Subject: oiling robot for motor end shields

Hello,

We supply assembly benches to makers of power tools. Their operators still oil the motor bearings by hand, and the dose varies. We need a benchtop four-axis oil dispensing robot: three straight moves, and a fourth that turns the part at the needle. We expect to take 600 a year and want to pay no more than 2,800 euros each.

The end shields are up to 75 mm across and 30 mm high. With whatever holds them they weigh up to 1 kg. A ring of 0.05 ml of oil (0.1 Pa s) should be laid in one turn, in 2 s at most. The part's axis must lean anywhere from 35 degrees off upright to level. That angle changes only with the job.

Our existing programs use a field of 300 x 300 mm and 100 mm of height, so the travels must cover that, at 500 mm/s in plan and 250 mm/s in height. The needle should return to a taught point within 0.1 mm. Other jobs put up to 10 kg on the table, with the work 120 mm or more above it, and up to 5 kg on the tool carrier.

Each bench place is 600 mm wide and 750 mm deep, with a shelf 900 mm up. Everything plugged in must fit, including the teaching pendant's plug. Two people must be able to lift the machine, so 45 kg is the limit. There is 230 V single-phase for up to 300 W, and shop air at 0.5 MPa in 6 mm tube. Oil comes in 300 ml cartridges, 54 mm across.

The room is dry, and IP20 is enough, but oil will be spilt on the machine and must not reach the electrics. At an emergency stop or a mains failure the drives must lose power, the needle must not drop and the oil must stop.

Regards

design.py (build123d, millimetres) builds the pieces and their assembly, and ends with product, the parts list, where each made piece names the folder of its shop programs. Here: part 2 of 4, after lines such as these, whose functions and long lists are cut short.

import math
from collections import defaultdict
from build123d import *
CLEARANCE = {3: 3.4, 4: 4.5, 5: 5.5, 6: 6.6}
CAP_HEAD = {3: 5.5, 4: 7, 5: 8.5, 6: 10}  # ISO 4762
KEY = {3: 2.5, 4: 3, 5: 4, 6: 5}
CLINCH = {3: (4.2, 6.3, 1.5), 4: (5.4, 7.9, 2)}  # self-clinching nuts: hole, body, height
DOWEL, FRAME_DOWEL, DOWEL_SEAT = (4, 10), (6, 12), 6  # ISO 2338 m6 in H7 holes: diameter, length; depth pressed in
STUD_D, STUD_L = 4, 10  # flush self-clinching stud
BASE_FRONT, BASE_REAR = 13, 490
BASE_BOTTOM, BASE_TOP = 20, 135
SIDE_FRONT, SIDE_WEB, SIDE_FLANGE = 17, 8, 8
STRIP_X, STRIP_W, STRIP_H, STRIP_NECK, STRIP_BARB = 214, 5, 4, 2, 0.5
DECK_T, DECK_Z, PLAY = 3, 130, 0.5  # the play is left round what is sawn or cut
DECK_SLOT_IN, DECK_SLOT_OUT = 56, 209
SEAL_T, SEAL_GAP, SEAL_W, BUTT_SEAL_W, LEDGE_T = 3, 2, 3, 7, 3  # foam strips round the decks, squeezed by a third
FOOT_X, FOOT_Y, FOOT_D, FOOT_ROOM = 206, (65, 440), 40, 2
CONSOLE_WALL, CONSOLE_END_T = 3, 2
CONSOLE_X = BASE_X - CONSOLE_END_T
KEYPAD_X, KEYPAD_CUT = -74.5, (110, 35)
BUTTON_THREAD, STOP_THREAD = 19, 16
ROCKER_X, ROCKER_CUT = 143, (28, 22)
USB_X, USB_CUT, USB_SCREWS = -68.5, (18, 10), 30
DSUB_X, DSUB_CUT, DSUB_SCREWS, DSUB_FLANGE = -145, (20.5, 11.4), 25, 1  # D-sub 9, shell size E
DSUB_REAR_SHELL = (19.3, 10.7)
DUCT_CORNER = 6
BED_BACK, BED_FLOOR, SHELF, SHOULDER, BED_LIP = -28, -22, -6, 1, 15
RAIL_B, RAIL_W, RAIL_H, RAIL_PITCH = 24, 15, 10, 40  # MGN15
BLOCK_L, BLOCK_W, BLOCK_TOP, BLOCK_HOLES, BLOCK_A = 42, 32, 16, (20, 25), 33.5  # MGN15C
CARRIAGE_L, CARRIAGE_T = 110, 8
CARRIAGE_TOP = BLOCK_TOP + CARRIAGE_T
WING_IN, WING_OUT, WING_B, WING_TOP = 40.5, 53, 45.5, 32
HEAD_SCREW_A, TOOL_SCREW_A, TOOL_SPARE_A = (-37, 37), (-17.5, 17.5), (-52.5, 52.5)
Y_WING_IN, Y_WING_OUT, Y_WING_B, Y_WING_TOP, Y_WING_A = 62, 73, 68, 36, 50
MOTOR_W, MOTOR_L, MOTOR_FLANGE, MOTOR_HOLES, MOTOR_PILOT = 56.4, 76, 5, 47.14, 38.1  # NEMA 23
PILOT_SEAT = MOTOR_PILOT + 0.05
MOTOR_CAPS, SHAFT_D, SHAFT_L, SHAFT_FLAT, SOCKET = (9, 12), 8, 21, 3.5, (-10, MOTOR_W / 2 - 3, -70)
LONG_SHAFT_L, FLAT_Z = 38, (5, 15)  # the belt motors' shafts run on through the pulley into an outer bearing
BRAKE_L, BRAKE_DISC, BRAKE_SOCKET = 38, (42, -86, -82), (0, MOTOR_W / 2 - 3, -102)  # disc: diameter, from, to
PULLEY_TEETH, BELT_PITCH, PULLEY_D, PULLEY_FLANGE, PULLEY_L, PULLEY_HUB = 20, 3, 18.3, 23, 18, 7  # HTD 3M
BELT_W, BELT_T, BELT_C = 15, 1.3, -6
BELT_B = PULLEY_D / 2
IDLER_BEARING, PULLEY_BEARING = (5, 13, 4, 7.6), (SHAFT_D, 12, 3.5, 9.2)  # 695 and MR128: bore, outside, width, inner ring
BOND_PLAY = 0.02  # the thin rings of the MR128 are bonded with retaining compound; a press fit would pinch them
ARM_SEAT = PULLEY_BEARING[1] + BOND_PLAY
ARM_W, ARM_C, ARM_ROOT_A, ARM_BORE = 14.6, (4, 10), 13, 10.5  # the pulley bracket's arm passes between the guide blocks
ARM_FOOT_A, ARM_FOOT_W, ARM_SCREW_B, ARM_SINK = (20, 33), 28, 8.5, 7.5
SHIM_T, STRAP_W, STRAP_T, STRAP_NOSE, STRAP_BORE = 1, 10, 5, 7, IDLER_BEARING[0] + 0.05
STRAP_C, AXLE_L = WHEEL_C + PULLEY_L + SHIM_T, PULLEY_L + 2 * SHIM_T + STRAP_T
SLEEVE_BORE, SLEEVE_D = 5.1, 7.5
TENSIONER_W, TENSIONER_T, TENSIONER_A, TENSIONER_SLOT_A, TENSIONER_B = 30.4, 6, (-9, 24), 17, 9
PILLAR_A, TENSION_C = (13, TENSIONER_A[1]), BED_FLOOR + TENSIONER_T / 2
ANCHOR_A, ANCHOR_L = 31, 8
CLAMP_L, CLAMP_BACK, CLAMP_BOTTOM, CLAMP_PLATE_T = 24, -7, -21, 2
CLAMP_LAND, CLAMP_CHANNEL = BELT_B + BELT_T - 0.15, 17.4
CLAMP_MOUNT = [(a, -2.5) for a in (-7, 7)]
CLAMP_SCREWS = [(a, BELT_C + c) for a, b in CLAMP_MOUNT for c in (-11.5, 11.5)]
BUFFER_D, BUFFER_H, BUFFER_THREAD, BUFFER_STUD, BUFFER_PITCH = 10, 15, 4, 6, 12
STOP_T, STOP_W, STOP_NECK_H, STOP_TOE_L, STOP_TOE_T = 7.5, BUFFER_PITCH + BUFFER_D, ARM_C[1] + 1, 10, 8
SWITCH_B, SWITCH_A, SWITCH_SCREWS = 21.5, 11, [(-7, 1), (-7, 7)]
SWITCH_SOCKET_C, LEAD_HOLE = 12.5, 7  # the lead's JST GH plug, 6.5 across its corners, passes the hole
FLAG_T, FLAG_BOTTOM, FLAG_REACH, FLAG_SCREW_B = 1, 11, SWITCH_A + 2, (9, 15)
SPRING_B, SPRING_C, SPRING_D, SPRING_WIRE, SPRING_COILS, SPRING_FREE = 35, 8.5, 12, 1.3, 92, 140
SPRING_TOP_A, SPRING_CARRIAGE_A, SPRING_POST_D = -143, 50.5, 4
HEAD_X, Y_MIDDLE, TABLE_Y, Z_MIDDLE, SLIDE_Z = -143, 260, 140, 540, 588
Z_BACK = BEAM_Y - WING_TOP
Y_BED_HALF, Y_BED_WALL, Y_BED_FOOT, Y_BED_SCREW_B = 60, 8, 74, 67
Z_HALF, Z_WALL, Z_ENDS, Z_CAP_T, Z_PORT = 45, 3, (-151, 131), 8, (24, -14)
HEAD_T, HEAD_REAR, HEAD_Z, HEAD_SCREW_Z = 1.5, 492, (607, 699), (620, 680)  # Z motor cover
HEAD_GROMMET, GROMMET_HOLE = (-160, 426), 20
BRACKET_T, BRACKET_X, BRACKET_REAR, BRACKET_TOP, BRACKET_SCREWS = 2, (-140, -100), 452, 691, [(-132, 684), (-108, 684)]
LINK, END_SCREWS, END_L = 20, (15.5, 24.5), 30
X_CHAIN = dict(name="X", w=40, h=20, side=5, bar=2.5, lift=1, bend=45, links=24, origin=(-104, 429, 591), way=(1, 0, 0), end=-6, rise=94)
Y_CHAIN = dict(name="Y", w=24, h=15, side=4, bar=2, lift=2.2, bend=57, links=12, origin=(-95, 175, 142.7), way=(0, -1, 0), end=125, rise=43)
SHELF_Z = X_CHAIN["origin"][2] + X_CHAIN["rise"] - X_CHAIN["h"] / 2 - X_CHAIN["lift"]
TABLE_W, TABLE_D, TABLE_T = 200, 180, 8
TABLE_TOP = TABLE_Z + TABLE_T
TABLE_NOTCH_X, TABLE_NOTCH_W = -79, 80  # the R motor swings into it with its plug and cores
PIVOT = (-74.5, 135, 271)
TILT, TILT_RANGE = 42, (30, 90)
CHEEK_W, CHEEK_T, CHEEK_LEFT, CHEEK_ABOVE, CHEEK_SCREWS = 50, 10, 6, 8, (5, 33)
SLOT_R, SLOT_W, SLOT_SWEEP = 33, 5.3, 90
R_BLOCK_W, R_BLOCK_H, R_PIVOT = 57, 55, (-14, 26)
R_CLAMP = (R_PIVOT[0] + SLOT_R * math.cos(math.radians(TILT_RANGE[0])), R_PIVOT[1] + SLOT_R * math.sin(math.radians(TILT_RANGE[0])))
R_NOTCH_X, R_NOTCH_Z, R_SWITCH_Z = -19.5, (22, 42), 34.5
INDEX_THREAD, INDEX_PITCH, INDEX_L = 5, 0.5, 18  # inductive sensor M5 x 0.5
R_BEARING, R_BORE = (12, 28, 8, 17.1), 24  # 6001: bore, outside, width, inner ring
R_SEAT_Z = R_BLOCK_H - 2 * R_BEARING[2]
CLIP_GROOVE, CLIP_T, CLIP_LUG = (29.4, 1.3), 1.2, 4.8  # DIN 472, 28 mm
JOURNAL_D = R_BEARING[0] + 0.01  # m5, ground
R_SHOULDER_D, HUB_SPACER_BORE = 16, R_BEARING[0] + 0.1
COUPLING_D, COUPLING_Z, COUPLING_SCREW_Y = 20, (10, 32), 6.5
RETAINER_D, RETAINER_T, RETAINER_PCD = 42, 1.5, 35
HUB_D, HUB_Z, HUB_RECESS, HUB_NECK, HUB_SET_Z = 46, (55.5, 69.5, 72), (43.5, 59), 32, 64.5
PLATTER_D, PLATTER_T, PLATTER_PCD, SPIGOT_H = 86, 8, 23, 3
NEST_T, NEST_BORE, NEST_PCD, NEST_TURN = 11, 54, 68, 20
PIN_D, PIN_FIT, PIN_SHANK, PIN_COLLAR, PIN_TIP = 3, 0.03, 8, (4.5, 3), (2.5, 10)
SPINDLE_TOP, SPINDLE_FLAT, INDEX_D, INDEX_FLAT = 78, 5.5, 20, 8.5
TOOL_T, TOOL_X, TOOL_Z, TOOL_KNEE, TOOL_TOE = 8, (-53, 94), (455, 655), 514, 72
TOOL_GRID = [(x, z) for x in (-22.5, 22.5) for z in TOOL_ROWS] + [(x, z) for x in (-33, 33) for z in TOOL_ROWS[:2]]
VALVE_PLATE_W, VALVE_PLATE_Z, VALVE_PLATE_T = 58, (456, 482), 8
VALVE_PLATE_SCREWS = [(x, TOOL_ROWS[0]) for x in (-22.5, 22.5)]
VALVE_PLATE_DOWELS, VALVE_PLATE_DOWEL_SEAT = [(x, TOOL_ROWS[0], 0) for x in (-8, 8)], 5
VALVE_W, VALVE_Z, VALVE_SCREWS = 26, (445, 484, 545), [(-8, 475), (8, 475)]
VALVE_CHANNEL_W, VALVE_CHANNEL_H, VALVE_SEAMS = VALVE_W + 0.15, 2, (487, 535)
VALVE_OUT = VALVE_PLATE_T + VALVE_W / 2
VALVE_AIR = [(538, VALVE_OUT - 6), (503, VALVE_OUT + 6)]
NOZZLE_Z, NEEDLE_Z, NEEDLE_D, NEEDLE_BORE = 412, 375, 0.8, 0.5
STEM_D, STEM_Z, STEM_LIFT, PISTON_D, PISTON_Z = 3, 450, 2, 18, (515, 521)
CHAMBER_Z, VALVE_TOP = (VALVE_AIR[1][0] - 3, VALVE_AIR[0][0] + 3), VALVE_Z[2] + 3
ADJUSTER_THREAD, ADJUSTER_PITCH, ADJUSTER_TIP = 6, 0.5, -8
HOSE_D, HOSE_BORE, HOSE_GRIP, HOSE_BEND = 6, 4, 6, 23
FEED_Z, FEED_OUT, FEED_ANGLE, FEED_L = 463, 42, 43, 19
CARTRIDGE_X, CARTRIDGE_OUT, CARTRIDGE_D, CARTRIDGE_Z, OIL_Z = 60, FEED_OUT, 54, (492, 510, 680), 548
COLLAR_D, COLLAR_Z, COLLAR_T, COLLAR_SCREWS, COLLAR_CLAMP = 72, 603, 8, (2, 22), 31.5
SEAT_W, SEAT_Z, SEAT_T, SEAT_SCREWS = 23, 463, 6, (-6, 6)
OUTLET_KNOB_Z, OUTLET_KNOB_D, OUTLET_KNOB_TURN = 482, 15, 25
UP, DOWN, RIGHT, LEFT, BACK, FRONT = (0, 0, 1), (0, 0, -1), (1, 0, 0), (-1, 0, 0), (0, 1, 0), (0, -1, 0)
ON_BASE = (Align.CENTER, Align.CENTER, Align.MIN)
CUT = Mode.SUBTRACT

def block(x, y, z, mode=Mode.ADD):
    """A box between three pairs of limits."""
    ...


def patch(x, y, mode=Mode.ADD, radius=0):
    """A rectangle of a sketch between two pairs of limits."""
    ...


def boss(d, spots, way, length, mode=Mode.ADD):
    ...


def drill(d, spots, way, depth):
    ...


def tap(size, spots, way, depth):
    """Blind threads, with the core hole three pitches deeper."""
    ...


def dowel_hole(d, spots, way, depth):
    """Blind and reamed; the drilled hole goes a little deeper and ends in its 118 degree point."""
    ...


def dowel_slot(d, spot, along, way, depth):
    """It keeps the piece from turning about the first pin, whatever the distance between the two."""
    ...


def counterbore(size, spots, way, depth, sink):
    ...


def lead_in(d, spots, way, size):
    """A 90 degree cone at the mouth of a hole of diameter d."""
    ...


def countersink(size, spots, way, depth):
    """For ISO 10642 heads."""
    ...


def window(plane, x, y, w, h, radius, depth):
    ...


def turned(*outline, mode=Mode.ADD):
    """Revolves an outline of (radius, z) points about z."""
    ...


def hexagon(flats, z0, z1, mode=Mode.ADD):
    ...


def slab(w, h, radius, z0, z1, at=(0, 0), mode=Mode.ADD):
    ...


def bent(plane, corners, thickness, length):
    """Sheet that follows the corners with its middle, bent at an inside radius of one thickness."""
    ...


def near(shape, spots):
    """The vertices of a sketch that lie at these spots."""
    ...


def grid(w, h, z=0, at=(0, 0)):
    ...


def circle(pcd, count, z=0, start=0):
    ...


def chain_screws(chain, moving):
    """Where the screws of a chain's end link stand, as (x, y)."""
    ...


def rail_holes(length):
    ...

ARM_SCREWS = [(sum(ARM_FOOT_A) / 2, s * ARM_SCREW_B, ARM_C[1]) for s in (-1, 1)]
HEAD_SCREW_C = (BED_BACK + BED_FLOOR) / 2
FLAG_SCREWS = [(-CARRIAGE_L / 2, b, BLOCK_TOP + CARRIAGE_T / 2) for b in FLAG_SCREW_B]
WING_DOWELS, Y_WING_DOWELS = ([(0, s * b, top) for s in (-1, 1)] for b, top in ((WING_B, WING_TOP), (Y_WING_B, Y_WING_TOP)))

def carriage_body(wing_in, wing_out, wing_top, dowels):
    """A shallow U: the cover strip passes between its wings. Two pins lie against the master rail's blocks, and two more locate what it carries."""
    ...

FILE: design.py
def make_y_carriage():
    with BuildPart() as carriage:
        carriage_body(Y_WING_IN, Y_WING_OUT, Y_WING_TOP, Y_WING_DOWELS)
        drill(5, grid(2 * Y_WING_A, 2 * Y_WING_B, Y_WING_TOP), DOWN, Y_WING_TOP - BLOCK_TOP)
    return carriage.part


CLAMP_TEETH, TOOTH_W, TOOTH_DEPTH = [BELT_PITCH * k for k in range(-3, 4)], 2, 1.2


def make_belt_clamp():
    """Its grooves take the belt's teeth; the plate is screwed down on the lands either side, and just nips the belt's back."""
    ends = (-CLAMP_L / 2, CLAMP_L / 2)
    with BuildPart() as clamp:
        block(ends, (CLAMP_BACK, CLAMP_LAND), (CLAMP_BOTTOM, BLOCK_TOP))
        block(ends, (BELT_B, CLAMP_LAND), (BELT_C - CLAMP_CHANNEL / 2, BELT_C + CLAMP_CHANNEL / 2), CUT)
        with BuildSketch(Plane.XZ.offset(-BELT_B)):
            with Locations(*[(a, BELT_C) for a in CLAMP_TEETH]):
                SlotCenterToCenter(BELT_W, TOOTH_W, rotation=90)
        extrude(amount=TOOTH_DEPTH, mode=CUT)
        tap(3, [(a, CLAMP_LAND, c) for a, c in CLAMP_SCREWS], FRONT, 7)
        tap(4, [(a, b, BLOCK_TOP) for a, b in CLAMP_MOUNT], DOWN, 8)
    return clamp.part


def make_clamp_plate():
    with BuildPart() as plate:
        slab(CLAMP_L, 2 * (BELT_C - CLAMP_BOTTOM), 1, 0, CLAMP_PLATE_T, (0, BELT_C))
        drill(CLEARANCE[3], CLAMP_SCREWS, UP, CLAMP_PLATE_T)
    return plate.part


def make_pulley_bracket():
    """Its arm reaches over the pulley and carries the shaft's outer bearing, which takes two thirds of the belt's pull. The shaft centres it before its screws are tightened."""
    half, foot, top = ARM_W / 2, ARM_FOOT_W / 2, ARM_C[1]
    with BuildPart() as bracket:
        with BuildSketch(Plane.XY.offset(BED_FLOOR)) as outline:
            Circle(half)
            patch((0, ARM_FOOT_A[0]), (-half, half))
            patch(ARM_FOOT_A, (-foot, foot), radius=1)
            fillet(near(outline, [(ARM_FOOT_A[0], s * half) for s in (-1, 1)]), 4.5)
        extrude(amount=top - BED_FLOOR)
        block((-half, ARM_ROOT_A), (-half, half), (BED_FLOOR, ARM_C[0]), CUT)
        drill(ARM_BORE, [(0, 0, top)], DOWN, top - ARM_C[0])
        drill(ARM_SEAT, [(0, 0, top)], DOWN, PULLEY_BEARING[2])
        lead_in(ARM_SEAT, [(0, 0, top)], DOWN, 0.3)
        counterbore(4, ARM_SCREWS, DOWN, top - BED_FLOOR, ARM_SINK)
    return bracket.part


def tube(bore, outside, length):
    with BuildPart() as sleeve:
        Cylinder(outside / 2, length, align=ON_BASE)
        drill(bore, [(0, 0, 0)], UP, length)
    return sleeve.part


STRAP_SCREW_A = sum(PILLAR_A) / 2


def make_idler_block():
    """With the strap on its pillar it forms a fork, which holds the idler's axle at both ends."""
    with BuildPart() as slider:
        with BuildSketch():
            patch(TENSIONER_A, (-TENSIONER_W / 2, TENSIONER_W / 2), radius=2)
            with Locations(*[(TENSIONER_SLOT_A, s * TENSIONER_B) for s in (-1, 1)]):
                SlotCenterToCenter(4, CLEARANCE[4], mode=CUT)
        extrude(amount=TENSIONER_T)
        block(PILLAR_A, (-STRAP_W / 2, STRAP_W / 2), (TENSIONER_T, STRAP_C - BED_FLOOR))
        drill(4, [(0, 0, 0)], UP, TENSIONER_T)
        tap(4, [(STRAP_SCREW_A, 0, STRAP_C - BED_FLOOR)], DOWN, 8)
        tap(3, [(TENSIONER_A[1], 0, TENSIONER_T / 2)], LEFT, 14)
    return slider.part


def make_idler_strap():
    with BuildPart() as strap:
        with BuildSketch():
            patch((-STRAP_NOSE, PILLAR_A[1]), (-STRAP_W / 2, STRAP_W / 2), radius=2)
        extrude(amount=STRAP_T)
        drill(STRAP_BORE, [(0, 0, 0)], UP, STRAP_T)
        drill(CLEARANCE[4], [(STRAP_SCREW_A, 0, 0)], UP, STRAP_T)
    return strap.part


def make_stop_block():
    """Drawn about its screw, which holds the toe down below the buffers. Its neck passes the pulley bracket and stands against the rail's shoulder, which keeps it from turning."""
    face = STOP_TOE_L / 2
    with BuildPart() as stop:
        block((-face, face + STOP_T), (-STOP_W / 2, STOP_W / 2), (0, CARRIAGE_TOP))
        block((-face, face), (-STOP_W / 2, STOP_W / 2), (STOP_TOE_T, CARRIAGE_TOP), CUT)
        for s in (-1, 1):
            block((-face, face + STOP_T), (s * RAIL_W / 2, s * STOP_W / 2), (0, STOP_NECK_H), CUT)
        drill(CLEARANCE[5], [(0, 0, 0)], UP, STOP_TOE_T)
    return stop.part


def make_tension_anchor():
    with BuildPart() as anchor:
        slab(ANCHOR_L, TENSIONER_W, 1, 0, TENSIONER_T)
        drill(CLEARANCE[4], [(0, s * TENSIONER_B) for s in (-1, 1)], UP, TENSIONER_T)
        drill(CLEARANCE[3], [(ANCHOR_L / 2, 0, TENSIONER_T / 2)], LEFT, ANCHOR_L)
    return anchor.part


def make_home_flag():
    face = -CARRIAGE_L / 2 - FLAG_T / 2
    with BuildPart() as flag:
        bent(Plane.XY.offset(FLAG_BOTTOM), [(face, FLAG_SCREW_B[0] - 3.5), (face, SWITCH_B), (-CARRIAGE_L / 2 - FLAG_REACH, SWITCH_B)], FLAG_T, CARRIAGE_TOP - FLAG_BOTTOM)
        drill(CLEARANCE[3], FLAG_SCREWS, LEFT, FLAG_T)
    return flag.part


HOOK_REACH = (SPRING_POST_D + SPRING_WIRE) / 2
SPRING_ENDS = (SPRING_TOP_A - HOOK_REACH, Z_MIDDLE - SLIDE_Z + SPRING_CARRIAGE_A + HOOK_REACH)
SPRING_FITTED = SPRING_ENDS[1] - SPRING_ENDS[0]


def make_z_spring():
    """The coils' envelope, open at each end where the hook goes round its post."""
    bore = SPRING_D - 2 * SPRING_WIRE
    with BuildPart() as spring:
        add(tube(bore, SPRING_D, SPRING_FITTED))
        for end, way in ((0, 1), (SPRING_FITTED, -1)):
            block((-bore / 2 + 1, bore / 2 - 1), (-SPRING_D, SPRING_D), (end, end + way * bore), CUT)
    return spring.part


def make_head_cover():
    """Over the Z motor and its brake; the chain enters by the notch in its right side. The left side hangs from the roof, so that no bend closes a deep channel."""
    t, x, rear, (low, high) = HEAD_T, Z_HALF + HEAD_T / 2, HEAD_REAR + HEAD_T / 2, HEAD_Z
    screw_y, chain_y, roof = Z_BACK + BED_BACK - HEAD_SCREW_C, X_CHAIN["origin"][1], high + t / 2
    with BuildPart() as cover:
        bent(Plane.XY.offset(low), [(PLAY - Z_HALF, rear), (x, rear), (x, screw_y - 6)], t, high - low - 2 * t)
        bent(Plane.YZ.offset(2 * t - Z_HALF), [(rear, low), (rear, roof), (Z_BACK + PLAY, roof)], t, 2 * Z_HALF - 4 * t)
        bent(Plane.XZ.offset(2 * t - HEAD_REAR), [(0, roof), (-x, roof), (-x, low)], t, HEAD_REAR - 2 * t - Z_BACK - PLAY)
        block((-Z_HALF - t, -Z_HALF), (screw_y - 6, HEAD_REAR - PLAY), (low, high - 2 * t))
        window(Plane.YZ.offset(Z_HALF + t), chain_y, high, X_CHAIN["w"] + 6, 2 * (high - SHELF_Z + 5), 3, t)
        drill(GROMMET_HOLE, [(HEAD_GROMMET[0] - HEAD_X, HEAD_GROMMET[1], high)], UP, t)
        for s in (-1, 1):
            drill(CLEARANCE[3], [(s * Z_HALF, screw_y, z) for z in HEAD_SCREW_Z], (s, 0, 0), t)
    return cover.part


def make_chain_bracket():
    t = BRACKET_T
    with BuildPart() as bracket:
        bent(Plane.YZ.offset(BRACKET_X[0]), [(Z_BACK + t / 2, BRACKET_TOP), (Z_BACK + t / 2, SHELF_Z - t / 2), (BRACKET_REAR, SHELF_Z - t / 2)], t, BRACKET_X[1] - BRACKET_X[0])
        drill(CLEARANCE[4], [(x, Z_BACK, z) for x, z in BRACKET_SCREWS], BACK, t)
        drill(CLINCH[3][0], [(x, y, SHELF_Z) for x, y in chain_screws(X_CHAIN, True)], DOWN, t)
    return bracket.part


# ================================================================ table and rotary unit
CHEEK_Y = [PIVOT[1] + s * (R_BLOCK_W + CHEEK_T) / 2 for s in (-1, 1)]
CHEEK_FEET = [(PIVOT[0] + x, y - TABLE_Y, 0) for x in CHEEK_SCREWS for y in CHEEK_Y]
TABLE_DOWELS, DOWEL_ROOM = [(b, a, 0) for a, b, c in Y_WING_DOWELS], DOWEL[1] - DOWEL_SEAT + 0.5


def make_table():
    with BuildPart() as table:
        with BuildSketch() as outline:
            Rectangle(TABLE_W, TABLE_D)
            middle = PIVOT[1] - TABLE_Y
            patch((-TABLE_W, TABLE_NOTCH_X), (middle - TABLE_NOTCH_W / 2, middle + TABLE_NOTCH_W / 2), CUT, 5.5)
            fillet([v for v in outline.vertices() if abs(v.X) > TABLE_W / 2 - 0.01], 2)
        extrude(amount=TABLE_T)
        counterbore(5, grid(2 * Y_WING_B, 2 * Y_WING_A, TABLE_T), DOWN, TABLE_T, 5)
        counterbore(5, CHEEK_FEET, UP, TABLE_T, 5)
        dowel_hole(DOWEL[0], TABLE_DOWELS[:1], UP, DOWEL_ROOM)
        dowel_slot(DOWEL[0], TABLE_DOWELS[1], RIGHT, UP, DOWEL_ROOM)
        drill(3, [(x, y - TABLE_Y) for x, y in chain_screws(Y_CHAIN, True)], UP, TABLE_T)
    return table.part


def cheek(sweep):
    """Drawn about the pivot, y up."""
    foot = TABLE_TOP - PIVOT[2]
    with BuildPart() as plate:
        with BuildSketch() as outline:
            patch((-CHEEK_LEFT, CHEEK_W - CHEEK_LEFT), (foot, CHEEK_ABOVE))
            fillet(outline.vertices().group_by(Axis.Y)[-1], 2)
            SlotArc(CenterArc((0, 0), SLOT_R, 0, -sweep, mode=Mode.PRIVATE), SLOT_W, mode=CUT)
        extrude(amount=CHEEK_T / 2, both=True)
        drill(SLOT_W, [(0, 0, CHEEK_T / 2)], DOWN, CHEEK_T)
        tap(5, [(x, foot, 0) for x in CHEEK_SCREWS], BACK, 12)
    return plate.part


def make_front_cheek():
    return cheek(SLOT_SWEEP)


def make_rear_cheek():  # the ends of its shorter slot are the tilt's stops
    return cheek(TILT_RANGE[1] - TILT_RANGE[0])


RETAINER_SCREWS = circle(RETAINER_PCD, 3, R_BLOCK_H)
COUPLING_SCREW_Z = (COUPLING_Z[0] + 4, COUPLING_Z[1] - 4)
INDEX_SEAT = (R_NOTCH_X, 0, R_SWITCH_Z)


def make_spindle_block():
    half = R_BLOCK_W / 2
    with BuildPart() as housing:
        slab(R_BLOCK_W, R_BLOCK_W, 2, 0, R_BLOCK_H)
        block((-half, R_NOTCH_X), (-half, half), R_NOTCH_Z, CUT)
        drill(R_BEARING[1], [(0, 0, 0)], UP, R_BLOCK_H)
        drill(CLIP_GROOVE[0], [(0, 0, R_SEAT_Z)], DOWN, CLIP_GROOVE[1])
        lead_in(R_BEARING[1], [(0, 0, R_BLOCK_H)], DOWN, 0.4)
        drill(PILOT_SEAT, [(0, 0, 0)], UP, 2)
        lead_in(PILOT_SEAT, [(0, 0, 0)], UP, 0.3)
        tap(4, grid(MOTOR_HOLES, MOTOR_HOLES), UP, 9)
        tap(3, RETAINER_SCREWS, DOWN, 6)
        for s in (-1, 1):
            tap(5, [(x, s * half, z) for x, z in (R_PIVOT, R_CLAMP)], (0, -s, 0), 10)
        drill(INDEX_THREAD, [INDEX_SEAT], RIGHT, -R_NOTCH_X)
        drill(5.5, [(half, COUPLING_SCREW_Y, z) for z in COUPLING_SCREW_Z], LEFT, half)  # for the key to the coupling
    return housing.part


def make_bearing_retainer():
    with BuildPart() as ring:
        Cylinder(RETAINER_D / 2, RETAINER_T, align=ON_BASE)
        drill(R_BORE, [(0, 0, 0)], UP, RETAINER_T)
        drill(CLEARANCE[3], circle(RETAINER_PCD, 3), UP, RETAINER_T)
    return ring.part


SPINDLE_FOOT, INDEX_Z, HUB_FLAT_Z = SHAFT_L + 0.5, (COUPLING_Z[1] + 0.5, R_SEAT_Z - 2), (HUB_SET_Z - 3.5, HUB_SET_Z + 3.5)


def make_spindle():
    """Its collar ends below the circlip's lugs, and the flat on it is the index mark; the upper flat takes the hub's set screw."""
    stub, collar, journal = SHAFT_D / 2, INDEX_D / 2, JOURNAL_D / 2
    with BuildPart() as spindle:
        turned((0, SPINDLE_FOOT), (stub - 0.5, SPINDLE_FOOT), (stub, SPINDLE_FOOT + 0.5), (stub, INDEX_Z[0]), (collar, INDEX_Z[0]), (collar, INDEX_Z[1]), (R_SHOULDER_D / 2, INDEX_Z[1]),
               (R_SHOULDER_D / 2, R_SEAT_Z), (journal, R_SEAT_Z), (journal, SPINDLE_TOP - 0.5), (journal - 0.5, SPINDLE_TOP), (0, SPINDLE_TOP))
        block((-collar, collar), (INDEX_FLAT, collar), INDEX_Z, CUT)
        block((-journal, journal), (SPINDLE_FLAT, journal), HUB_FLAT_Z, CUT)
    return spindle.part


def make_hub_spacer():
    return tube(HUB_SPACER_BORE, R_SHOULDER_D, HUB_RECESS[1] - R_BLOCK_H)


PLATTER_Z, NEST_Z = HUB_Z[2], HUB_Z[2] + PLATTER_T
HUB_BORE = JOURNAL_D + 0.03


def make_hub():
    """Its skirt hangs over the bearing retainer and throws off oil."""
    bore, r, skirt, (foot, shoulder, top) = HUB_BORE / 2, HUB_D / 2, HUB_RECESS[0] / 2, HUB_Z
    with BuildPart() as hub:
        turned((bore, HUB_RECESS[1] + 0.3), (bore + 0.3, HUB_RECESS[1]), (skirt, HUB_RECESS[1]), (skirt, foot), (r, foot), (r, shoulder - 0.5), (r - 0.5, shoulder),
               (HUB_NECK / 2, shoulder), (HUB_NECK / 2, top), (bore, top))
        drill(4, circle(PLATTER_PCD, 4, top, 45), DOWN, top - HUB_RECESS[1])
        drill(4, [(0, 0, HUB_SET_Z)], BACK, r)
    return hub.part


NEST_SCREWS = circle(NEST_PCD, 3, 0, 60)


def make_platter():
    bore, r, spigot, top = HUB_BORE / 2, PLATTER_D / 2, (NEST_BORE - 0.1) / 2, PLATTER_T + SPIGOT_H
    with BuildPart() as platter:
        turned((bore, 0), (r - 0.5, 0), (r, 0.5), (r, PLATTER_T), (spigot, PLATTER_T), (spigot, top - 0.5), (spigot - 0.5, top), (bore, top))
        counterbore(4, circle(PLATTER_PCD, 4, top, 45), DOWN, top, 5)
        drill(4, NEST_SCREWS, UP, PLATTER_T)
    return platter.part


def make_nest():
    bore, r = NEST_BORE / 2, PLATTER_D / 2
    with BuildPart() as nest:
        turned((bore, 0.5), (bore + 0.5, 0), (r, 0), (r, NEST_T - 0.5), (r - 0.5, NEST_T), (bore + 0.5, NEST_T), (bore, NEST_T - 0.5))
        drill(PIN_D, circle(NEST_PCD, 3), UP, NEST_T)
        counterbore(4, [(x, y, NEST_T) for x, y, z in NEST_SCREWS], DOWN, NEST_T, 5)
    return nest.part


def make_nest_pin():
    """The shank is knurled, so that it stays in the acetal."""
    shank, collar, tip = (PIN_D + PIN_FIT) / 2, PIN_COLLAR[0] / 2, PIN_TIP[0] / 2
    with BuildPart() as pin:
        turned((0, -PIN_SHANK), (shank - 0.3, -PIN_SHANK), (shank, 0.5 - PIN_SHANK), (shank, 0), (collar, 0), (collar, PIN_COLLAR[1]), (tip, PIN_COLLAR[1]),
               (tip, PIN_TIP[1] - 1), (tip - 0.5, PIN_TIP[1]), (0, PIN_TIP[1]))
    return pin.part


# ================================================================ tool
TOOL_SCREWS, TOOL_SPARES = ([(s * WING_B, SLIDE_Z + a) for a in rows for s in (-1, 1)] for rows in (TOOL_SCREW_A, TOOL_SPARE_A))
TOOL_DOWELS = [(b, SLIDE_Z - a, -TOOL_T) for a, b, c in WING_DOWELS]
COLLAR_FIXING = [(CARTRIDGE_X + x, COLLAR_Z + COLLAR_T / 2, -TOOL_T) for x in COLLAR_SCREWS]
SEAT_FIXING = [(CARTRIDGE_X + x, SEAT_Z + SEAT_T / 2, -TOOL_T) for x in SEAT_SCREWS]


def make_tool_plate():
    (left, right), (low, high) = TOOL_X, TOOL_Z
    with BuildPart() as plate:
        with BuildSketch() as outline:
            Polygon((left, low), (TOOL_TOE, low), (right, TOOL_KNEE), (right, high), (left, high), align=None)
            fillet(outline.vertices(), 3)
        extrude(amount=-TOOL_T)
        counterbore(5, TOOL_SCREWS + TOOL_SPARES, DOWN, TOOL_T, 5)
        dowel_hole(DOWEL[0], TOOL_DOWELS[:1], UP, DOWEL_ROOM)
        dowel_slot(DOWEL[0], TOOL_DOWELS[1], RIGHT, UP, DOWEL_ROOM)
        dowel_hole(DOWEL[0], VALVE_PLATE_DOWELS, DOWN, VALVE_PLATE_DOWEL_SEAT)
        drill(5, TOOL_GRID, DOWN, TOOL_T)
        drill(CLEARANCE[4], COLLAR_FIXING, UP, TOOL_T)
        drill(CLEARANCE[3], SEAT_FIXING, UP, TOOL_T)
    return plate.part


def make_valve_plate():
    """The valve lies in its channel. Turned end for end on its dowels, it holds the needle 19 lower, for work on the nest with the spindle level."""
    top = VALVE_PLATE_T + VALVE_CHANNEL_H
    with BuildPart() as plate:
        with BuildSketch():
            patch((-VALVE_PLATE_W / 2, VALVE_PLATE_W / 2), VALVE_PLATE_Z, radius=2)
        extrude(amount=top)
        block((-VALVE_CHANNEL_W / 2, VALVE_CHANNEL_W / 2), VALVE_PLATE_Z, (VALVE_PLATE_T, top), CUT)
        counterbore(5, [(x, y, top) for x, y in VALVE_PLATE_SCREWS], DOWN, top, VALVE_CHANNEL_H)
        drill(3, VALVE_SCREWS, UP, VALVE_PLATE_T)
        drill(DOWEL[0], VALVE_PLATE_DOWELS[:1], UP, VALVE_PLATE_T)
        dowel_slot(DOWEL[0], VALVE_PLATE_DOWELS[1], RIGHT, UP, VALVE_PLATE_T)
    return plate.part


COLLAR_BORE, COLLAR_SLIT, COLLAR_SEAT_X, COLLAR_SEAT_Y = CARTRIDGE_D + 0.2, 2, 8, 28.5


def collar_outline():
    with BuildSketch() as outline:
        Circle(COLLAR_D / 2)
        patch((-COLLAR_D / 2, COLLAR_D / 2), (0, CARTRIDGE_OUT))
    return outline.sketch


def make_collar():
    """A slit ring round the cartridge, drawn shut by a screw across the slit."""
    r = COLLAR_D / 2
    with BuildPart() as collar:
        with BuildSketch():
            add(collar_outline())
            Circle(COLLAR_BORE / 2, mode=CUT)
            patch((-COLLAR_SLIT / 2, COLLAR_SLIT / 2), (-r, 0), CUT)
        extrude(amount=COLLAR_T)
        tap(4, [(x, CARTRIDGE_OUT, COLLAR_T / 2) for x in COLLAR_SCREWS], FRONT, 8)
        line = (-COLLAR_CLAMP, COLLAR_T / 2)
        tap(3, [(0, *line)], LEFT, 9.5)
        drill(CLEARANCE[3], [(0, *line)], RIGHT, r)
        block((COLLAR_SEAT_X, r), (-r, -COLLAR_SEAT_Y), (0, COLLAR_T), CUT)
    return collar.part


def make_cartridge_seat():
    with BuildPart() as seat:
        with BuildSketch():
            patch((-SEAT_W / 2, SEAT_W / 2), (-SEAT_W / 2, CARTRIDGE_OUT), radius=1)
        extrude(amount=SEAT_T)
        drill(10.5, [(0, 0, 0)], UP, SEAT_T)
        tap(3, [(x, CARTRIDGE_OUT, SEAT_T / 2) for x in SEAT_SCREWS], FRONT, 10)
    return seat.part


# ================================================================ bought parts
def make_screw(kind, d, length):
    """ISO 4762 cap, ISO 7380 button, ISO 7045 pan, ISO 10642 countersunk and ISO 4026 set screws."""
    r, tip = d / 2, 0.12 * d
    head = {"Cap": [(r, 0), (CAP_HEAD[d] / 2, 0), (CAP_HEAD[d] / 2, 0.9 * d), (CAP_HEAD[d] / 2 - 0.08 * d, d), (0, d)],
            "Button": [(r, 0), (0.95 * d, 0), (0.95 * d, 0.08 * d), (0.75 * d, 0.35 * d), (0.39 * d, 0.55 * d), (0, 0.55 * d)],
            "Pan": [(r, 0), (0.933 * d, 0), (0.933 * d, 0.36 * d), (0.53 * d, 0.8 * d), (0, 0.8 * d)],
            "Countersunk": [(r, -0.62 * d), (1.12 * d, 0), (0, 0)],
            "Set": [(r, 0), (0, 0)]}[kind]
    top = head[-1][1]
    with BuildPart() as screw:
        turned((0, -length), (r - tip, -length), (r, tip - length), *head)
        if kind == "Pan":
            block((-0.45 * d, 0.45 * d), (-0.3, 0.3), (top - 1.3, top), CUT)
            block((-0.3, 0.3), (-0.45 * d, 0.45 * d), (top - 1.3, top), CUT)
        else:
            hexagon(KEY[d] if kind == "Cap" else 0.6 * d if kind != "Set" else d / 2, top - (0.55 if kind == "Cap" else 0.35) * d, top, CUT)
    return screw.part

def make_nut(thread, flats, height):
    with BuildPart() as nut:
        hexagon(flats, 0, height)
        drill(thread, [(0, 0, 0)], UP, height)
    return nut.part


def make_lock_nut():
    """ISO 10511, M4."""
    with BuildPart() as nut:
        add(make_nut(4, 7, 3.2))
        turned((2, 3.2), (3.3, 3.2), (2.8, 5), (2, 5))
    return nut.part


def make_dowel(d, length):
    r, tip = d / 2, d / 10
    with BuildPart() as pin:
        turned((0, 0), (r - tip, 0), (r, tip), (r, length - tip), (r - tip, length), (0, length))
    return pin.part


def make_stud():
    r, tip = STUD_D / 2, 0.12 * STUD_D
    with BuildPart() as stud:
        turned((0, 0), (r, 0), (r, STUD_L - tip), (r - tip, STUD_L), (0, STUD_L))
    return stud.part


def make_clinch_nut(size):
    hole, body, height = CLINCH[size]
    with BuildPart() as nut:
        turned((size / 2, -0.9), (hole / 2, -0.9), (hole / 2, 0), (body / 2, 0), (body / 2, height), (size / 2, height))
    return nut.part


def motor_section(z0, z1):
    """The square of the motor with its corners relieved for the screws."""
    with BuildSketch(Plane.XY.offset(z0)) as section:
        Rectangle(MOTOR_W, MOTOR_W)
        with GridLocations(MOTOR_W, MOTOR_W, 2, 2):
            RectangleRounded(20, 20, 5, mode=CUT)
    extrude(section.sketch, z1 - z0)


def make_motor_front():
    with BuildPart() as cap:
        slab(MOTOR_W, MOTOR_W, 4, -MOTOR_FLANGE, 0)
        motor_section(-MOTOR_CAPS[0], -MOTOR_FLANGE)
        Cylinder(MOTOR_PILOT / 2, 1.6, align=ON_BASE)
        drill(5, grid(MOTOR_HOLES, MOTOR_HOLES), DOWN, MOTOR_FLANGE)
        drill(SHAFT_D + 0.06, [(0, 0, 2)], DOWN, 20)
    return cap.part


def make_motor_stator():
    with BuildPart() as stator:
        motor_section(MOTOR_CAPS[1] - MOTOR_L, -MOTOR_CAPS[0])
        drill(35.4, [(0, 0, 0)], DOWN, MOTOR_L)
    return stator.part


def keyed_socket(x, y, z):
    block((x - 6, x + 6), (y, MOTOR_W), (z - 3, z + 3), CUT)


def make_motor_rear(braked=False):
    """With the keyed socket for the motor lead."""
    with BuildPart() as cap:
        motor_section(-MOTOR_L, MOTOR_CAPS[1] - MOTOR_L)
        drill(SHAFT_D + 0.06, [(0, 0, -MOTOR_L if braked else 3 - MOTOR_L)], UP, 20)
        keyed_socket(*SOCKET)
    return cap.part


def make_motor_rotor(shaft, braked=False):
    """A long shaft ends in the journal for the outer bearing."""
    with BuildPart() as rotor:
        r, rear, front = SHAFT_D / 2, MOTOR_CAPS[1] - MOTOR_L + 0.05, -MOTOR_CAPS[0] - 0.05
        tip = r - BOND_PLAY / 2 * (shaft == LONG_SHAFT_L)
        journal = [(r, shaft - 5), (tip, shaft - 5)] * (tip < r)
        turned((0, 4 - MOTOR_L), (r, 4 - MOTOR_L), (r, rear), (17.5, rear), (17.5, front), (r, front), *journal, (tip, shaft - 0.5), (tip - 0.5, shaft), (0, shaft))
        block((SHAFT_FLAT, r), (-r, r), FLAT_Z, CUT)
        if braked:
            d, low, high = BRAKE_DISC
            turned((0, low), (d / 2, low), (d / 2, high), (r, high), (r, rear), (0, rear))
    return rotor.part


def make_brake():
    # Springs clamp the disc on the rotor unless the coil is fed; drawn released, without coil and springs
    d, low, high = BRAKE_DISC
    with BuildPart() as brake:
        motor_section(-MOTOR_L - BRAKE_L, -MOTOR_L)
        drill(SHAFT_D + 2, [(0, 0, -MOTOR_L)], DOWN, -MOTOR_L - low)
        drill(d + 2, [(0, 0, low - 0.2)], UP, high - low + 0.4)
        keyed_socket(*BRAKE_SOCKET)
    return brake.part


def toothed_wheel():
    """Twenty teeth between two flanges."""
    r, rim, top = PULLEY_D / 2, PULLEY_FLANGE / 2, PULLEY_L
    turned((0, 0), (rim, 0), (rim, 1), (r, 1), (r, top - 1), (rim, top - 1), (rim, top), (0, top))
    with BuildSketch(Plane.XY.offset(1)) as gaps:
        with PolarLocations(r - 0.3, PULLEY_TEETH):
            Circle(0.95)
    extrude(gaps.sketch, top - 2, mode=CUT)


def make_pulley():
    with BuildPart() as pulley:
        toothed_wheel()
        boss(16, [(0, 0, 0)], DOWN, PULLEY_HUB)
        drill(SHAFT_D, [(0, 0, -PULLEY_HUB)], UP, PULLEY_HUB + PULLEY_L)
        for way in (RIGHT, BACK):
            drill(4, [(0, 0, -PULLEY_HUB / 2)], way, PULLEY_FLANGE / 2)
    return pulley.part


def make_idler():
    outside, width = IDLER_BEARING[1:3]
    with BuildPart() as idler:
        toothed_wheel()
        drill(outside - 2, [(0, 0, 0)], UP, PULLEY_L)
        drill(outside, [(0, 0, 0)], UP, width)
        drill(outside, [(0, 0, PULLEY_L)], DOWN, width)
    return idler.part


def make_idler_sleeve():
    return tube(SLEEVE_BORE, SLEEVE_D, PULLEY_L - 2 * IDLER_BEARING[2])


def make_belt(module):  # the corded back without its teeth
    centres = abs(module["motor"] - module["idler"])
    with BuildPart() as belt:
        with BuildSketch():
            SlotCenterToCenter(centres, PULLEY_D + 2 * BELT_T)
            SlotCenterToCenter(centres, PULLEY_D, mode=CUT)
        extrude(amount=BELT_W / 2, both=True)
    return belt.part


def rail_section(play):
    with BuildSketch() as section:
        patch((-RAIL_W / 2 - play, RAIL_W / 2 + play), (0, RAIL_H + play))
        for s in (-1, 1):
            patch((s * (RAIL_W / 2 - 1 + play), s * RAIL_W), (6 + play, 8 - play), CUT)
    return section.sketch


def make_rail(length):
    with BuildPart() as rail:
        with BuildSketch(Plane.YZ):
            add(rail_section(0))
        extrude(amount=length / 2, both=True)
        spots = [(a, 0, RAIL_H) for a in rail_holes(length)]
        drill(3.5, spots, DOWN, RAIL_H)
        drill(6, spots, DOWN, 4.5)
    return rail.part


def make_guide_block():
    with BuildPart() as runner:
        block((-13.5, 13.5), (-BLOCK_W / 2, BLOCK_W / 2), (4, BLOCK_TOP))
        block((-BLOCK_L / 2, BLOCK_L / 2), (0.3 - BLOCK_W / 2, BLOCK_W / 2 - 0.3), (4, BLOCK_TOP - 0.5))  # ball returns and wipers
        with BuildSketch(Plane.YZ):
            add(rail_section(0.03))
        extrude(amount=BLOCK_L, both=True, mode=CUT)
        drill(3, grid(*BLOCK_HOLES, BLOCK_TOP), DOWN, 4)
    return runner.part


def make_inner_ring(bearing):
    bore, r, top = bearing[0] / 2, bearing[3] / 2, bearing[2]
    with BuildPart() as inner:
        turned((bore, 0.2), (bore + 0.2, 0), (r, 0), (r, top), (bore + 0.2, top), (bore, top - 0.2))
    return inner.part


def make_outer_ring(bearing):
    return tube(bearing[3] + 0.06, bearing[1], bearing[2])


AXLE_TIP = -AXLE_L - 5.5


def make_shoulder_screw():
    with BuildPart() as screw:
        turned((0, AXLE_TIP), (1.6, AXLE_TIP), (2, AXLE_TIP + 0.5), (2, -AXLE_L), (2.5, -AXLE_L), (2.5, 0), (4.5, 0), (4.5, 4), (0, 4))
        hexagon(2.5, 1.5, 4, CUT)
    return screw.part


def make_buffer():
    with BuildPart() as buffer:
        turned((0, -BUFFER_STUD), (BUFFER_THREAD / 2, -BUFFER_STUD), (BUFFER_THREAD / 2, 0), (BUFFER_D / 2, 0), (BUFFER_D / 2, BUFFER_H), (0, BUFFER_H))
    return buffer.part


def make_spring_post():
    """The spring's hook lies in its groove."""
    r, groove = SPRING_POST_D / 2, SPRING_C - SHOULDER
    with BuildPart() as anchor:
        turned((0, -6), (2, -6), (2, 0), (r + 1, 0), (r + 1, groove - 1), (r, groove - 1), (r, groove + 1), (r + 1, groove + 1), (r + 1, groove + 3), (0, groove + 3))
    return anchor.part


def make_circlip():
    with BuildPart() as clip:
        boss(CLIP_GROOVE[0], [(0, 0, R_SEAT_Z)], DOWN, CLIP_T)
        with BuildSketch(Plane.XY.offset(R_SEAT_Z)):
            Circle(R_BORE / 2)
            patch((0, R_BORE), (-8, 8), CUT)
            Circle(CLIP_GROOVE[0] / 2 - CLIP_LUG)
        extrude(amount=-CLIP_T, mode=CUT)
        block((0, CLIP_GROOVE[0]), (-3, 3), (0, R_SEAT_Z), CUT)
        drill(2, [(10.5, s * 5.5, R_SEAT_Z) for s in (-1, 1)], DOWN, CLIP_T)
    return clip.part


def make_home_switch():
    with BuildPart() as switch:
        block((-3, 3), (-6.3, 6.3), (0, 16))
        block((-10.5, 0), (-6.3, 10), (0, 2))
        block((-3, 3), (-2.5, 2.5), (9, 16), CUT)
        block((-2.2, 2.2), (-6.3, -4), (SWITCH_SOCKET_C - 2.6, SWITCH_SOCKET_C + 2.6), CUT)  # keyed socket for the lead
        drill(3.2, SWITCH_SCREWS, UP, 2)
    return switch.part


INDEX_REACH = -R_NOTCH_X - INDEX_D / 2 - 0.7


def make_index_switch():
    """A threaded barrel: it is screwed in to its gap and locked by a nut."""
    with BuildPart() as switch:
        boss(INDEX_THREAD, [(0, 0, -INDEX_REACH)], UP, INDEX_L)
    return switch.part


def make_coupling():
    with BuildPart() as coupling:
        boss(COUPLING_D, [(0, 0, COUPLING_Z[0])], UP, COUPLING_Z[1] - COUPLING_Z[0])
        drill(SHAFT_D, [(0, 0, 0)], UP, R_BLOCK_H)
        for z in COUPLING_SCREW_Z:
            block((-0.5, 0.5), (0, COUPLING_D), (z - 4, z + 4), CUT)
            drill(4.5, [(3, COUPLING_SCREW_Y, z)], RIGHT, COUPLING_D)
    return coupling.part


def link_walls(chain, shapes):
    """Extrudes a chain link's outer and inner cheeks on both sides."""
    half, leaf = chain["w"] / 2, chain["side"] / 2
    for s in (-1, 1):
        for sketch, start in zip(shapes, (half, half - leaf)):
            extrude(Plane.XZ.offset(s * start).from_local_coords(sketch), leaf, dir=(0, s, 0))


def link_cheek(chain, span, eye, relief, hole=False):
    with BuildSketch() as outline:
        patch(span, (-chain["h"] / 2, chain["h"] / 2))
        if eye is not None:
            with Locations((eye, 0)):
                Circle(chain["h"] / 2 - 0.3)
                if hole:
                    Circle(2.55, mode=CUT)
        if relief is not None:
            with Locations((relief, 0)):
                Circle(chain["h"] / 2 - 0.1, mode=CUT)
    return outline.sketch


def link_margin(chain):
    return round(chain["h"] / 2 * math.tan(math.radians(chain["bend"] / 2)) + 0.3, 1)


def link_joints(chain, eye, pin):
    """Side play for the neighbours' cheeks, and the pivot pins."""
    half, leaf, reach = chain["w"] / 2, chain["side"] / 2, chain["h"] - 0.2
    for s in (-1, 1):
        if eye is not None:
            drill(reach, [(eye, s * (half - leaf), 0)], (0, s, 0), 0.15)
        if pin is not None:
            boss(5, [(pin, s * (half - leaf), 0)], (0, s, 0), leaf)


def make_link(chain):
    """From its eyes at x = 0 to its pins one pitch on; +z is the inside of the bend."""
    m, h, inner = link_margin(chain), chain["h"] / 2, chain["w"] / 2 - chain["side"]
    with BuildPart() as link:
        link_walls(chain, [link_cheek(chain, (m, LINK - m), 0, LINK, True), link_cheek(chain, (m, LINK - m), LINK, 0)])
        link_joints(chain, 0, LINK)
        for z, reach in (((-h, chain["bar"] - h), 1), ((h - chain["bar"], h), 5.5)):
            block((reach, LINK - reach), (0.2 - inner, inner - 0.2), z)
            block((8, LINK - 8), (-inner, inner), z)
    return link.part


def end_link(chain, moving):
    """The fixed end has pins and its floor outside the bend; the moving end has eyes and its floor inside."""
    s, m, h, half = 1 if moving else -1, link_margin(chain), chain["h"] / 2, chain["w"] / 2
    span = (s * m, s * END_L)
    with BuildPart() as end:
        cheeks = [link_cheek(chain, span, 0, None, moving), link_cheek(chain, span, None, 0)]
        link_walls(chain, cheeks if moving else cheeks[::-1])
        link_joints(chain, 0 if moving else None, None if moving else 0)
        block((s * 10.5, s * END_L), (-half, half), (s * (h - chain["bar"]), s * (h + chain["lift"])))
        countersink(3, [(s * t, 0, s * (h - chain["bar"])) for t in END_SCREWS], (0, 0, s), h)
    return end.part


def make_grommet(sheet, hole=GROMMET_HOLE, wall=2, collar=1.5):
    r, barb, rim = hole / 2, 0.4 * wall, 1.25 * wall
    with BuildPart() as grommet:
        turned((r - wall, -1.5), (r + barb, -1.5), (r + barb, 0), (r, 0), (r, sheet), (r + rim, sheet), (r + rim, sheet + collar), (r - wall, sheet + collar))
    return grommet.part


def make_edging(opening, sheet):
    """A soft channel round the rim of a cable opening."""
    w, h = opening[2:]
    with BuildPart() as edging:
        for grown, z0, z1 in ((0.5, -1, 0), (0, 0, sheet), (1.5, sheet, sheet + 1)):
            slab(w + 2 * grown, h + 2 * grown, DUCT_CORNER + grown, z0, z1)
        slab(w - 1.4, h - 1.4, DUCT_CORNER - 0.7, -1, sheet + 1, mode=CUT)
    return edging.part


def make_edge_strip():
    with BuildPart() as strip:
        half = [(STRIP_W / 2, 0), (STRIP_W / 2, -STRIP_NECK), (STRIP_W / 2 + STRIP_BARB, -STRIP_NECK), (STRIP_W / 2 - STRIP_BARB, -STRIP_H)]
        with BuildSketch(Plane.XZ.offset(-BASE_REAR)):
            Polygon(*[(-x, z) for x, z in half], *half[::-1], align=None)
        extrude(amount=BASE_REAR - SIDE_FRONT)
    return strip.part


# The seals are stuck on at z = 0 and drawn at their free thickness. A dab of oil-proof sealant closes their corners
SIDE_SEAL_X, FRONT_SEAL_L = (DECK_SLOT_IN + PLAY + SEAL_W / 2, DECK_SLOT_OUT - PLAY - SEAL_W / 2), 2 * (CONSOLE_X - CONSOLE_END_T)
REAR_SEAL_X = (Y_BED_HALF, DECK_SLOT_OUT - 5)


def make_seal(length, width):
    with BuildPart() as strip:
        Box(length, width, SEAL_T, align=ON_BASE)
    return strip.part


def make_foot():
    r = FOOT_D / 2
    with BuildPart() as foot:
        turned((0, 0), (r - 1, 0), (r, 2), (r, 9), (r - 3, 12), (9, 14), (9, BASE_BOTTOM), (4, BASE_BOTTOM), (4, BASE_BOTTOM + SIDE_FLANGE), (0, BASE_BOTTOM + SIDE_FLANGE))
    return foot.part


# The valve and the cartridge are drawn upright about their own axes, at their heights above the bench.
def make_valve_cylinder():
    with BuildPart() as cylinder:
        slab(VALVE_W, VALVE_W, 1.5, *VALVE_Z[1:])
        for z in VALVE_SEAMS:
            slab(VALVE_W, VALVE_W, 1.5, z - 0.25, z + 0.25, mode=CUT)
            slab(VALVE_W - 0.6, VALVE_W - 0.6, 1.2, z - 0.25, z + 0.25)
        boss(10, [(0, 0, VALVE_Z[2])], UP, VALVE_TOP - VALVE_Z[2])
        drill(STEM_D + 0.06, [(0, 0, VALVE_Z[1])], UP, CHAMBER_Z[0] - VALVE_Z[1])
        drill(PISTON_D + 0.06, [(0, 0, CHAMBER_Z[0])], UP, CHAMBER_Z[1] - CHAMBER_Z[0])
        drill(ADJUSTER_THREAD, [(0, 0, CHAMBER_Z[1])], UP, VALVE_TOP - CHAMBER_Z[1])
        drill(2.5, [(-VALVE_W / 2, VALVE_OUT - out, z) for z, out in VALVE_AIR], RIGHT, VALVE_W / 2)
    return cylinder.part


def make_valve_stem():
    """Air under its piston lifts it off the seat, up to the adjuster; air above shuts it, and the spring keeps it shut without air."""
    r, piston, (low, high), top = STEM_D / 2, PISTON_D / 2, PISTON_Z, VALVE_TOP + ADJUSTER_TIP - STEM_LIFT
    with BuildPart() as stem:
        turned((0, STEM_Z - 1), (r, STEM_Z + r - 1), (r, low), (piston, low), (piston, high), (r, high), (r, top), (0, top))
    return stem.part


def make_valve_spring():
    """Wire 1, six coils, 28 long when free: 9 N on the seat, against 2 N of oil pressure on the stem."""
    return tube(10, 12, CHAMBER_Z[1] - PISTON_Z[1])


def make_valve_adjuster():
    """A thimble on a fine thread, with a click stop inside: four turns take the stem's lift down to nothing."""
    r = ADJUSTER_THREAD / 2
    with BuildPart() as knob:
        turned((0, ADJUSTER_TIP), (r, ADJUSTER_TIP), (r, STEM_LIFT), (5.1, STEM_LIFT), (5.1, 0), (6, 0), (6, 16), (5, 17), (0, 17))
        with BuildSketch(Plane.XY.offset(5)):
            with PolarLocations(6.2, 16):
                Circle(0.6)
        extrude(amount=12, mode=CUT)
    return knob.part


FEED_WAY = Vector(math.cos(math.radians(FEED_ANGLE)), 0, -math.sin(math.radians(FEED_ANGLE)))
FEED_CORNER = Vector(0, VALVE_OUT - FEED_OUT, FEED_Z)


def make_valve_body():
    """The fluid section, with its Luer outlet."""
    foot = VALVE_Z[0]
    with BuildPart() as body:
        slab(VALVE_W, VALVE_W, 1.5, *VALVE_Z[:2])
        turned((0, NOZZLE_Z - 6), (2, NOZZLE_Z - 6), (2, NOZZLE_Z), (5, NOZZLE_Z), (5, foot - 23), (7, foot - 21), (7, foot - 14), (6, foot - 14), (6, foot), (0, foot))
        hexagon(14, foot - 14, foot - 5)
        spots = [(x, -VALVE_W / 2, z) for x, z in VALVE_SCREWS]
        drill(CLEARANCE[3], spots, BACK, VALVE_W)
        drill(6, spots, BACK, 3)
        drill(2, [(0, 0, STEM_Z)], DOWN, STEM_Z - NOZZLE_Z + 6)
        drill(7, [(0, 0, STEM_Z)], UP, FEED_Z + 4 - STEM_Z)
        drill(STEM_D + 0.06, [(0, 0, STEM_Z)], UP, VALVE_Z[1] - STEM_Z)
        drill(HOSE_BORE, [(0, 0, FEED_Z)], FRONT, VALVE_W)
    return body.part


def make_feed_elbow():
    with BuildPart() as elbow:
        boss(11, [(0, -VALVE_W / 2, FEED_Z)], FRONT, FEED_OUT - VALVE_OUT - VALVE_W / 2 + 6)
        boss(9, [FEED_CORNER], FEED_WAY, FEED_L)
        with BuildSketch(Plane(FEED_CORNER + FEED_WAY * FEED_L, z_dir=FEED_WAY)):
            RegularPolygon(5.5, 6, major_radius=False)
        extrude(amount=-7)
        drill(HOSE_BORE, [(0, -VALVE_W / 2, FEED_Z)], FRONT, FEED_OUT - VALVE_OUT - VALVE_W / 2 + HOSE_BORE / 2 + 0.5)
        drill(HOSE_BORE - 0.5, [FEED_CORNER], FEED_WAY, FEED_L)
        drill(HOSE_D - 0.05, [FEED_CORNER + FEED_WAY * FEED_L], -FEED_WAY, HOSE_GRIP)
    return elbow.part


def make_feed_hose():
    """From the cartridge's outlet down, round and up into the valve's elbow."""
    knee = FEED_CORNER + FEED_WAY * (CARTRIDGE_X / FEED_WAY.X)
    outlet = Vector(knee.X, knee.Y, SEAT_Z + HOSE_GRIP)
    with BuildPart() as hose:
        with BuildLine():
            FilletPolyline(outlet, knee, FEED_CORNER + FEED_WAY * (FEED_L - HOSE_GRIP), radius=HOSE_BEND)
        with BuildSketch(Plane(outlet)):
            Circle(HOSE_D / 2)
            Circle(HOSE_BORE / 2, mode=CUT)
        sweep()
    return hose.part


def make_air_elbow():
    with BuildPart() as elbow:
        boss(7, [(0, 0, 0)], LEFT, 12)
        boss(9, [(0, 0, 0)], LEFT, 4)
        boss(8, [(-12, 0, -4.5)], UP, 12)
        boss(9, [(-12, 0, 7.5)], UP, 9)
    return elbow.part


def make_needle():
    """Luer hub and tube."""
    bore, r = NEEDLE_BORE / 2, NEEDLE_D / 2
    with BuildPart() as needle:
        turned((bore, NEEDLE_Z), (r, NEEDLE_Z), (r, 397), (2.2, 398), (3.2, NOZZLE_Z - 3), (4, NOZZLE_Z - 3), (4, NOZZLE_Z), (2, NOZZLE_Z), (2, NOZZLE_Z - 7), (bore, NOZZLE_Z - 8))
    return needle.part


def barrel(wall, top, mode=Mode.ADD):
    r, (neck, shoulder, _) = CARTRIDGE_D / 2 - wall, CARTRIDGE_Z
    with BuildSketch(Plane.XZ) as half:
        Polygon((0, neck), (8 - wall, neck), (8 - wall, neck + 4), (r, shoulder), (r, top), (0, top), align=None)
        fillet(near(half.sketch_local, [(r, shoulder)]), 12 - wall)
    revolve(half.sketch.faces(), Axis.Z, mode=mode)


def make_cartridge():
    with BuildPart() as cartridge:
        barrel(0, CARTRIDGE_Z[2])
        barrel(1.5, CARTRIDGE_Z[2], CUT)
    return cartridge.part


def make_oil():
    with BuildPart() as oil:
        barrel(1.5, OIL_Z)
    return oil.part


def make_cartridge_piston():
    r = CARTRIDGE_D / 2 - 1.5
    with BuildPart() as piston:
        turned((0, 0), (r, 0), (r, 2), (r - 1, 3), (r - 1, 13), (r, 14), (r, 17), (r - 2.5, 17), (r - 2.5, 3), (0, 3))
    return piston.part


def make_cartridge_cap():
    r = CARTRIDGE_D / 2
    with BuildPart() as cap:
        turned((r, -9), (r + 4.5, -9), (r + 4.5, 3), (r + 2, 5), (5, 5), (5, 15), (1.5, 15), (1.5, 0), (r, 0))
    return cap.part


def make_cartridge_outlet():
    """With the round cap of its side port."""
    seat, neck, r = SEAT_Z + SEAT_T, CARTRIDGE_Z[0], OUTLET_KNOB_D / 2
    with BuildPart() as outlet:
        turned((0, SEAT_Z), (5, SEAT_Z), (5, seat), (6.5, seat), (6.5, seat + 6), (8, seat + 8), (8, neck), (0, neck))
        with Locations(Pos(0, 0, OUTLET_KNOB_Z) * Rot(0, 0, OUTLET_KNOB_TURN) * Rot(90, 0, 0)):
            Cylinder(r - 2.5, 10, align=ON_BASE)
            with Locations((0, 0, 10)):
                Cylinder(r, 4, align=ON_BASE)
            with Locations((0, 0, 14)):
                Cone(r, r - 3, 2, align=ON_BASE)
        drill(HOSE_BORE, [(0, 0, SEAT_Z)], UP, neck - SEAT_Z)
        drill(HOSE_D - 0.05, [(0, 0, SEAT_Z)], UP, HOSE_GRIP)
    return outlet.part


def snap_body(cut, depth):
    """The body of a snap-in panel part, with a barb on each side behind the console's wall."""
    w, h = cut[0] - 0.2, cut[1] - 0.2
    slab(w, h, 2.6, -depth, 0)
    with BuildSketch(Plane.XZ) as barbs:
        for s in (-1, 1):
            Polygon((s * (w / 2 - 1), -CONSOLE_WALL), (s * (w / 2 + 0.6), -CONSOLE_WALL), (s * w / 2, -CONSOLE_WALL - 6), (s * (w / 2 - 1), -CONSOLE_WALL - 6), align=None)
    for barb in barbs.sketch.faces():
        extrude(barb, 4, both=True)


KEYPAD_FACE, DISPLAY_AT, DISPLAY, KEYPAD_LAMP = (106, 35), (-30, 7), (33, 14), (42, 12)
KEYS = [(-42, -9), (-30.5, -9), (-19, -9), (3, 9), (3, -3), (15.5, 3), (15.5, -9), (28, 9), (28, -3), (42, 2), (42, -10)]


def make_keypad_case():
    with BuildPart() as case:
        slab(116, 40, 3, 0, 3)
        chamfer(case.edges().group_by(Axis.Z)[-1], 0.8)
        slab(*KEYPAD_FACE, 2, 2, 3, mode=CUT)
        snap_body(KEYPAD_CUT, 22)
    return case.part


def make_key_membrane():
    with BuildPart() as membrane:
        slab(*KEYPAD_FACE, 2, 2, 2.8)
        boss(10, [(x, y, 2.8) for x, y in KEYS], UP, 0.8)
        boss(3, [(*KEYPAD_LAMP, 2.8)], UP, 0.5)
        slab(*DISPLAY, 1, 2, 3, DISPLAY_AT, CUT)
    return membrane.part


def make_display():
    with BuildPart() as display:
        slab(*DISPLAY, 1, 2, 2.8, DISPLAY_AT)
        for k in (-1, 0, 1):
            for y in (-2.6, 2.6):
                slab(5, 4, 0.5, 2.5, 2.8, (DISPLAY_AT[0] + 10 * k, DISPLAY_AT[1] + y), CUT)
    return display.part


def make_button():
    r = BUTTON_THREAD / 2
    with BuildPart() as button:
        turned((0, -30), (7, -30), (7, -20), (r, -20), (r, 0), (11, 0), (11, 0.8), (10, 1.8), (8, 1.8), (8, 1), (7.5, 1), (7.5, 1.8), (0, 1.8))
    return button.part


def make_stop_body():
    r = STOP_THREAD / 2
    with BuildPart() as stop:
        turned((0, -36), (r - 0.5, -36), (r - 0.5, -14), (r, -14), (r, 0), (11, 0), (11, 7), (8, 11), (0, 11))
    return stop.part


def make_stop_mushroom():
    with BuildPart() as mushroom:
        with BuildSketch(Plane.XZ):
            with BuildLine():
                Polyline((14.5, 21), (14.5, 15), (7, 14), (7, 11), (0, 11), (0, 26))
                RadiusArc((0, 26), (14.5, 21), 24)
            make_face()
        revolve(axis=Axis.Z)
    return mushroom.part


def make_rocker_case():
    with BuildPart() as case:
        slab(31, 25, 1, 0, 2.5)
        slab(22, 18, 1, 0.5, 2.5, mode=CUT)
        snap_body(ROCKER_CUT, 20)
        for x, y, z in grid(14, 10):
            block((x - 3, x + 3), (y - 0.4, y + 0.4), (-28, -20))
    return case.part


BOOT_Z = (-40, -10)


def make_rocker_boot():
    """A soft hood over the mains tabs, drawn at its free size: it is stretched 6% onto the switch."""
    w, h = ROCKER_CUT[0] - 1.8, ROCKER_CUT[1] - 1.5
    with BuildPart() as boot:
        slab(w + 4, h + 4, 4.5, *BOOT_Z)
        slab(w, h, 2.5, BOOT_Z[0] + 2, BOOT_Z[1], mode=CUT)
        slab(19, 15, 2, *BOOT_Z, mode=CUT)
    return boot.part


def make_rocker_key():
    with BuildPart() as key:
        with BuildSketch(Plane.XZ):
            Polygon((-10.8, 0.5), (10.8, 0.5), (10.8, 3), (0, 3.5), (-10.8, 7), align=None)
        extrude(amount=8.5, both=True)
    return key.part


def make_usb_socket():
    with BuildPart() as socket:
        slab(USB_SCREWS + 8, 11, 4, -CONSOLE_WALL - 8, -CONSOLE_WALL)
        slab(USB_CUT[0] - 0.4, USB_CUT[1] - 0.4, 2.5, -30, 0)
        block((-6.25, 6.25), (-2.55, 2.55), (-9, 0), CUT)  # USB type A
        block((-5.5, 5.5), (0.2, 2), (-9, -0.5))
        drill(3, [(s * USB_SCREWS / 2, 0, -CONSOLE_WALL) for s in (-1, 1)], DOWN, 8)
    return socket.part


def make_dsub_socket():
    with BuildPart() as socket:
        slab(31, 12.5, 1, 0, DSUB_FLANGE)
        slab(16.3, 7.9, 2.5, -16, DSUB_FLANGE + 6)
        slab(*DSUB_REAR_SHELL, 2.5, -5, 0)
        drill(3.1, [(s * DSUB_SCREWS / 2, 0, 0) for s in (-1, 1)], UP, DSUB_FLANGE)
    return socket.part
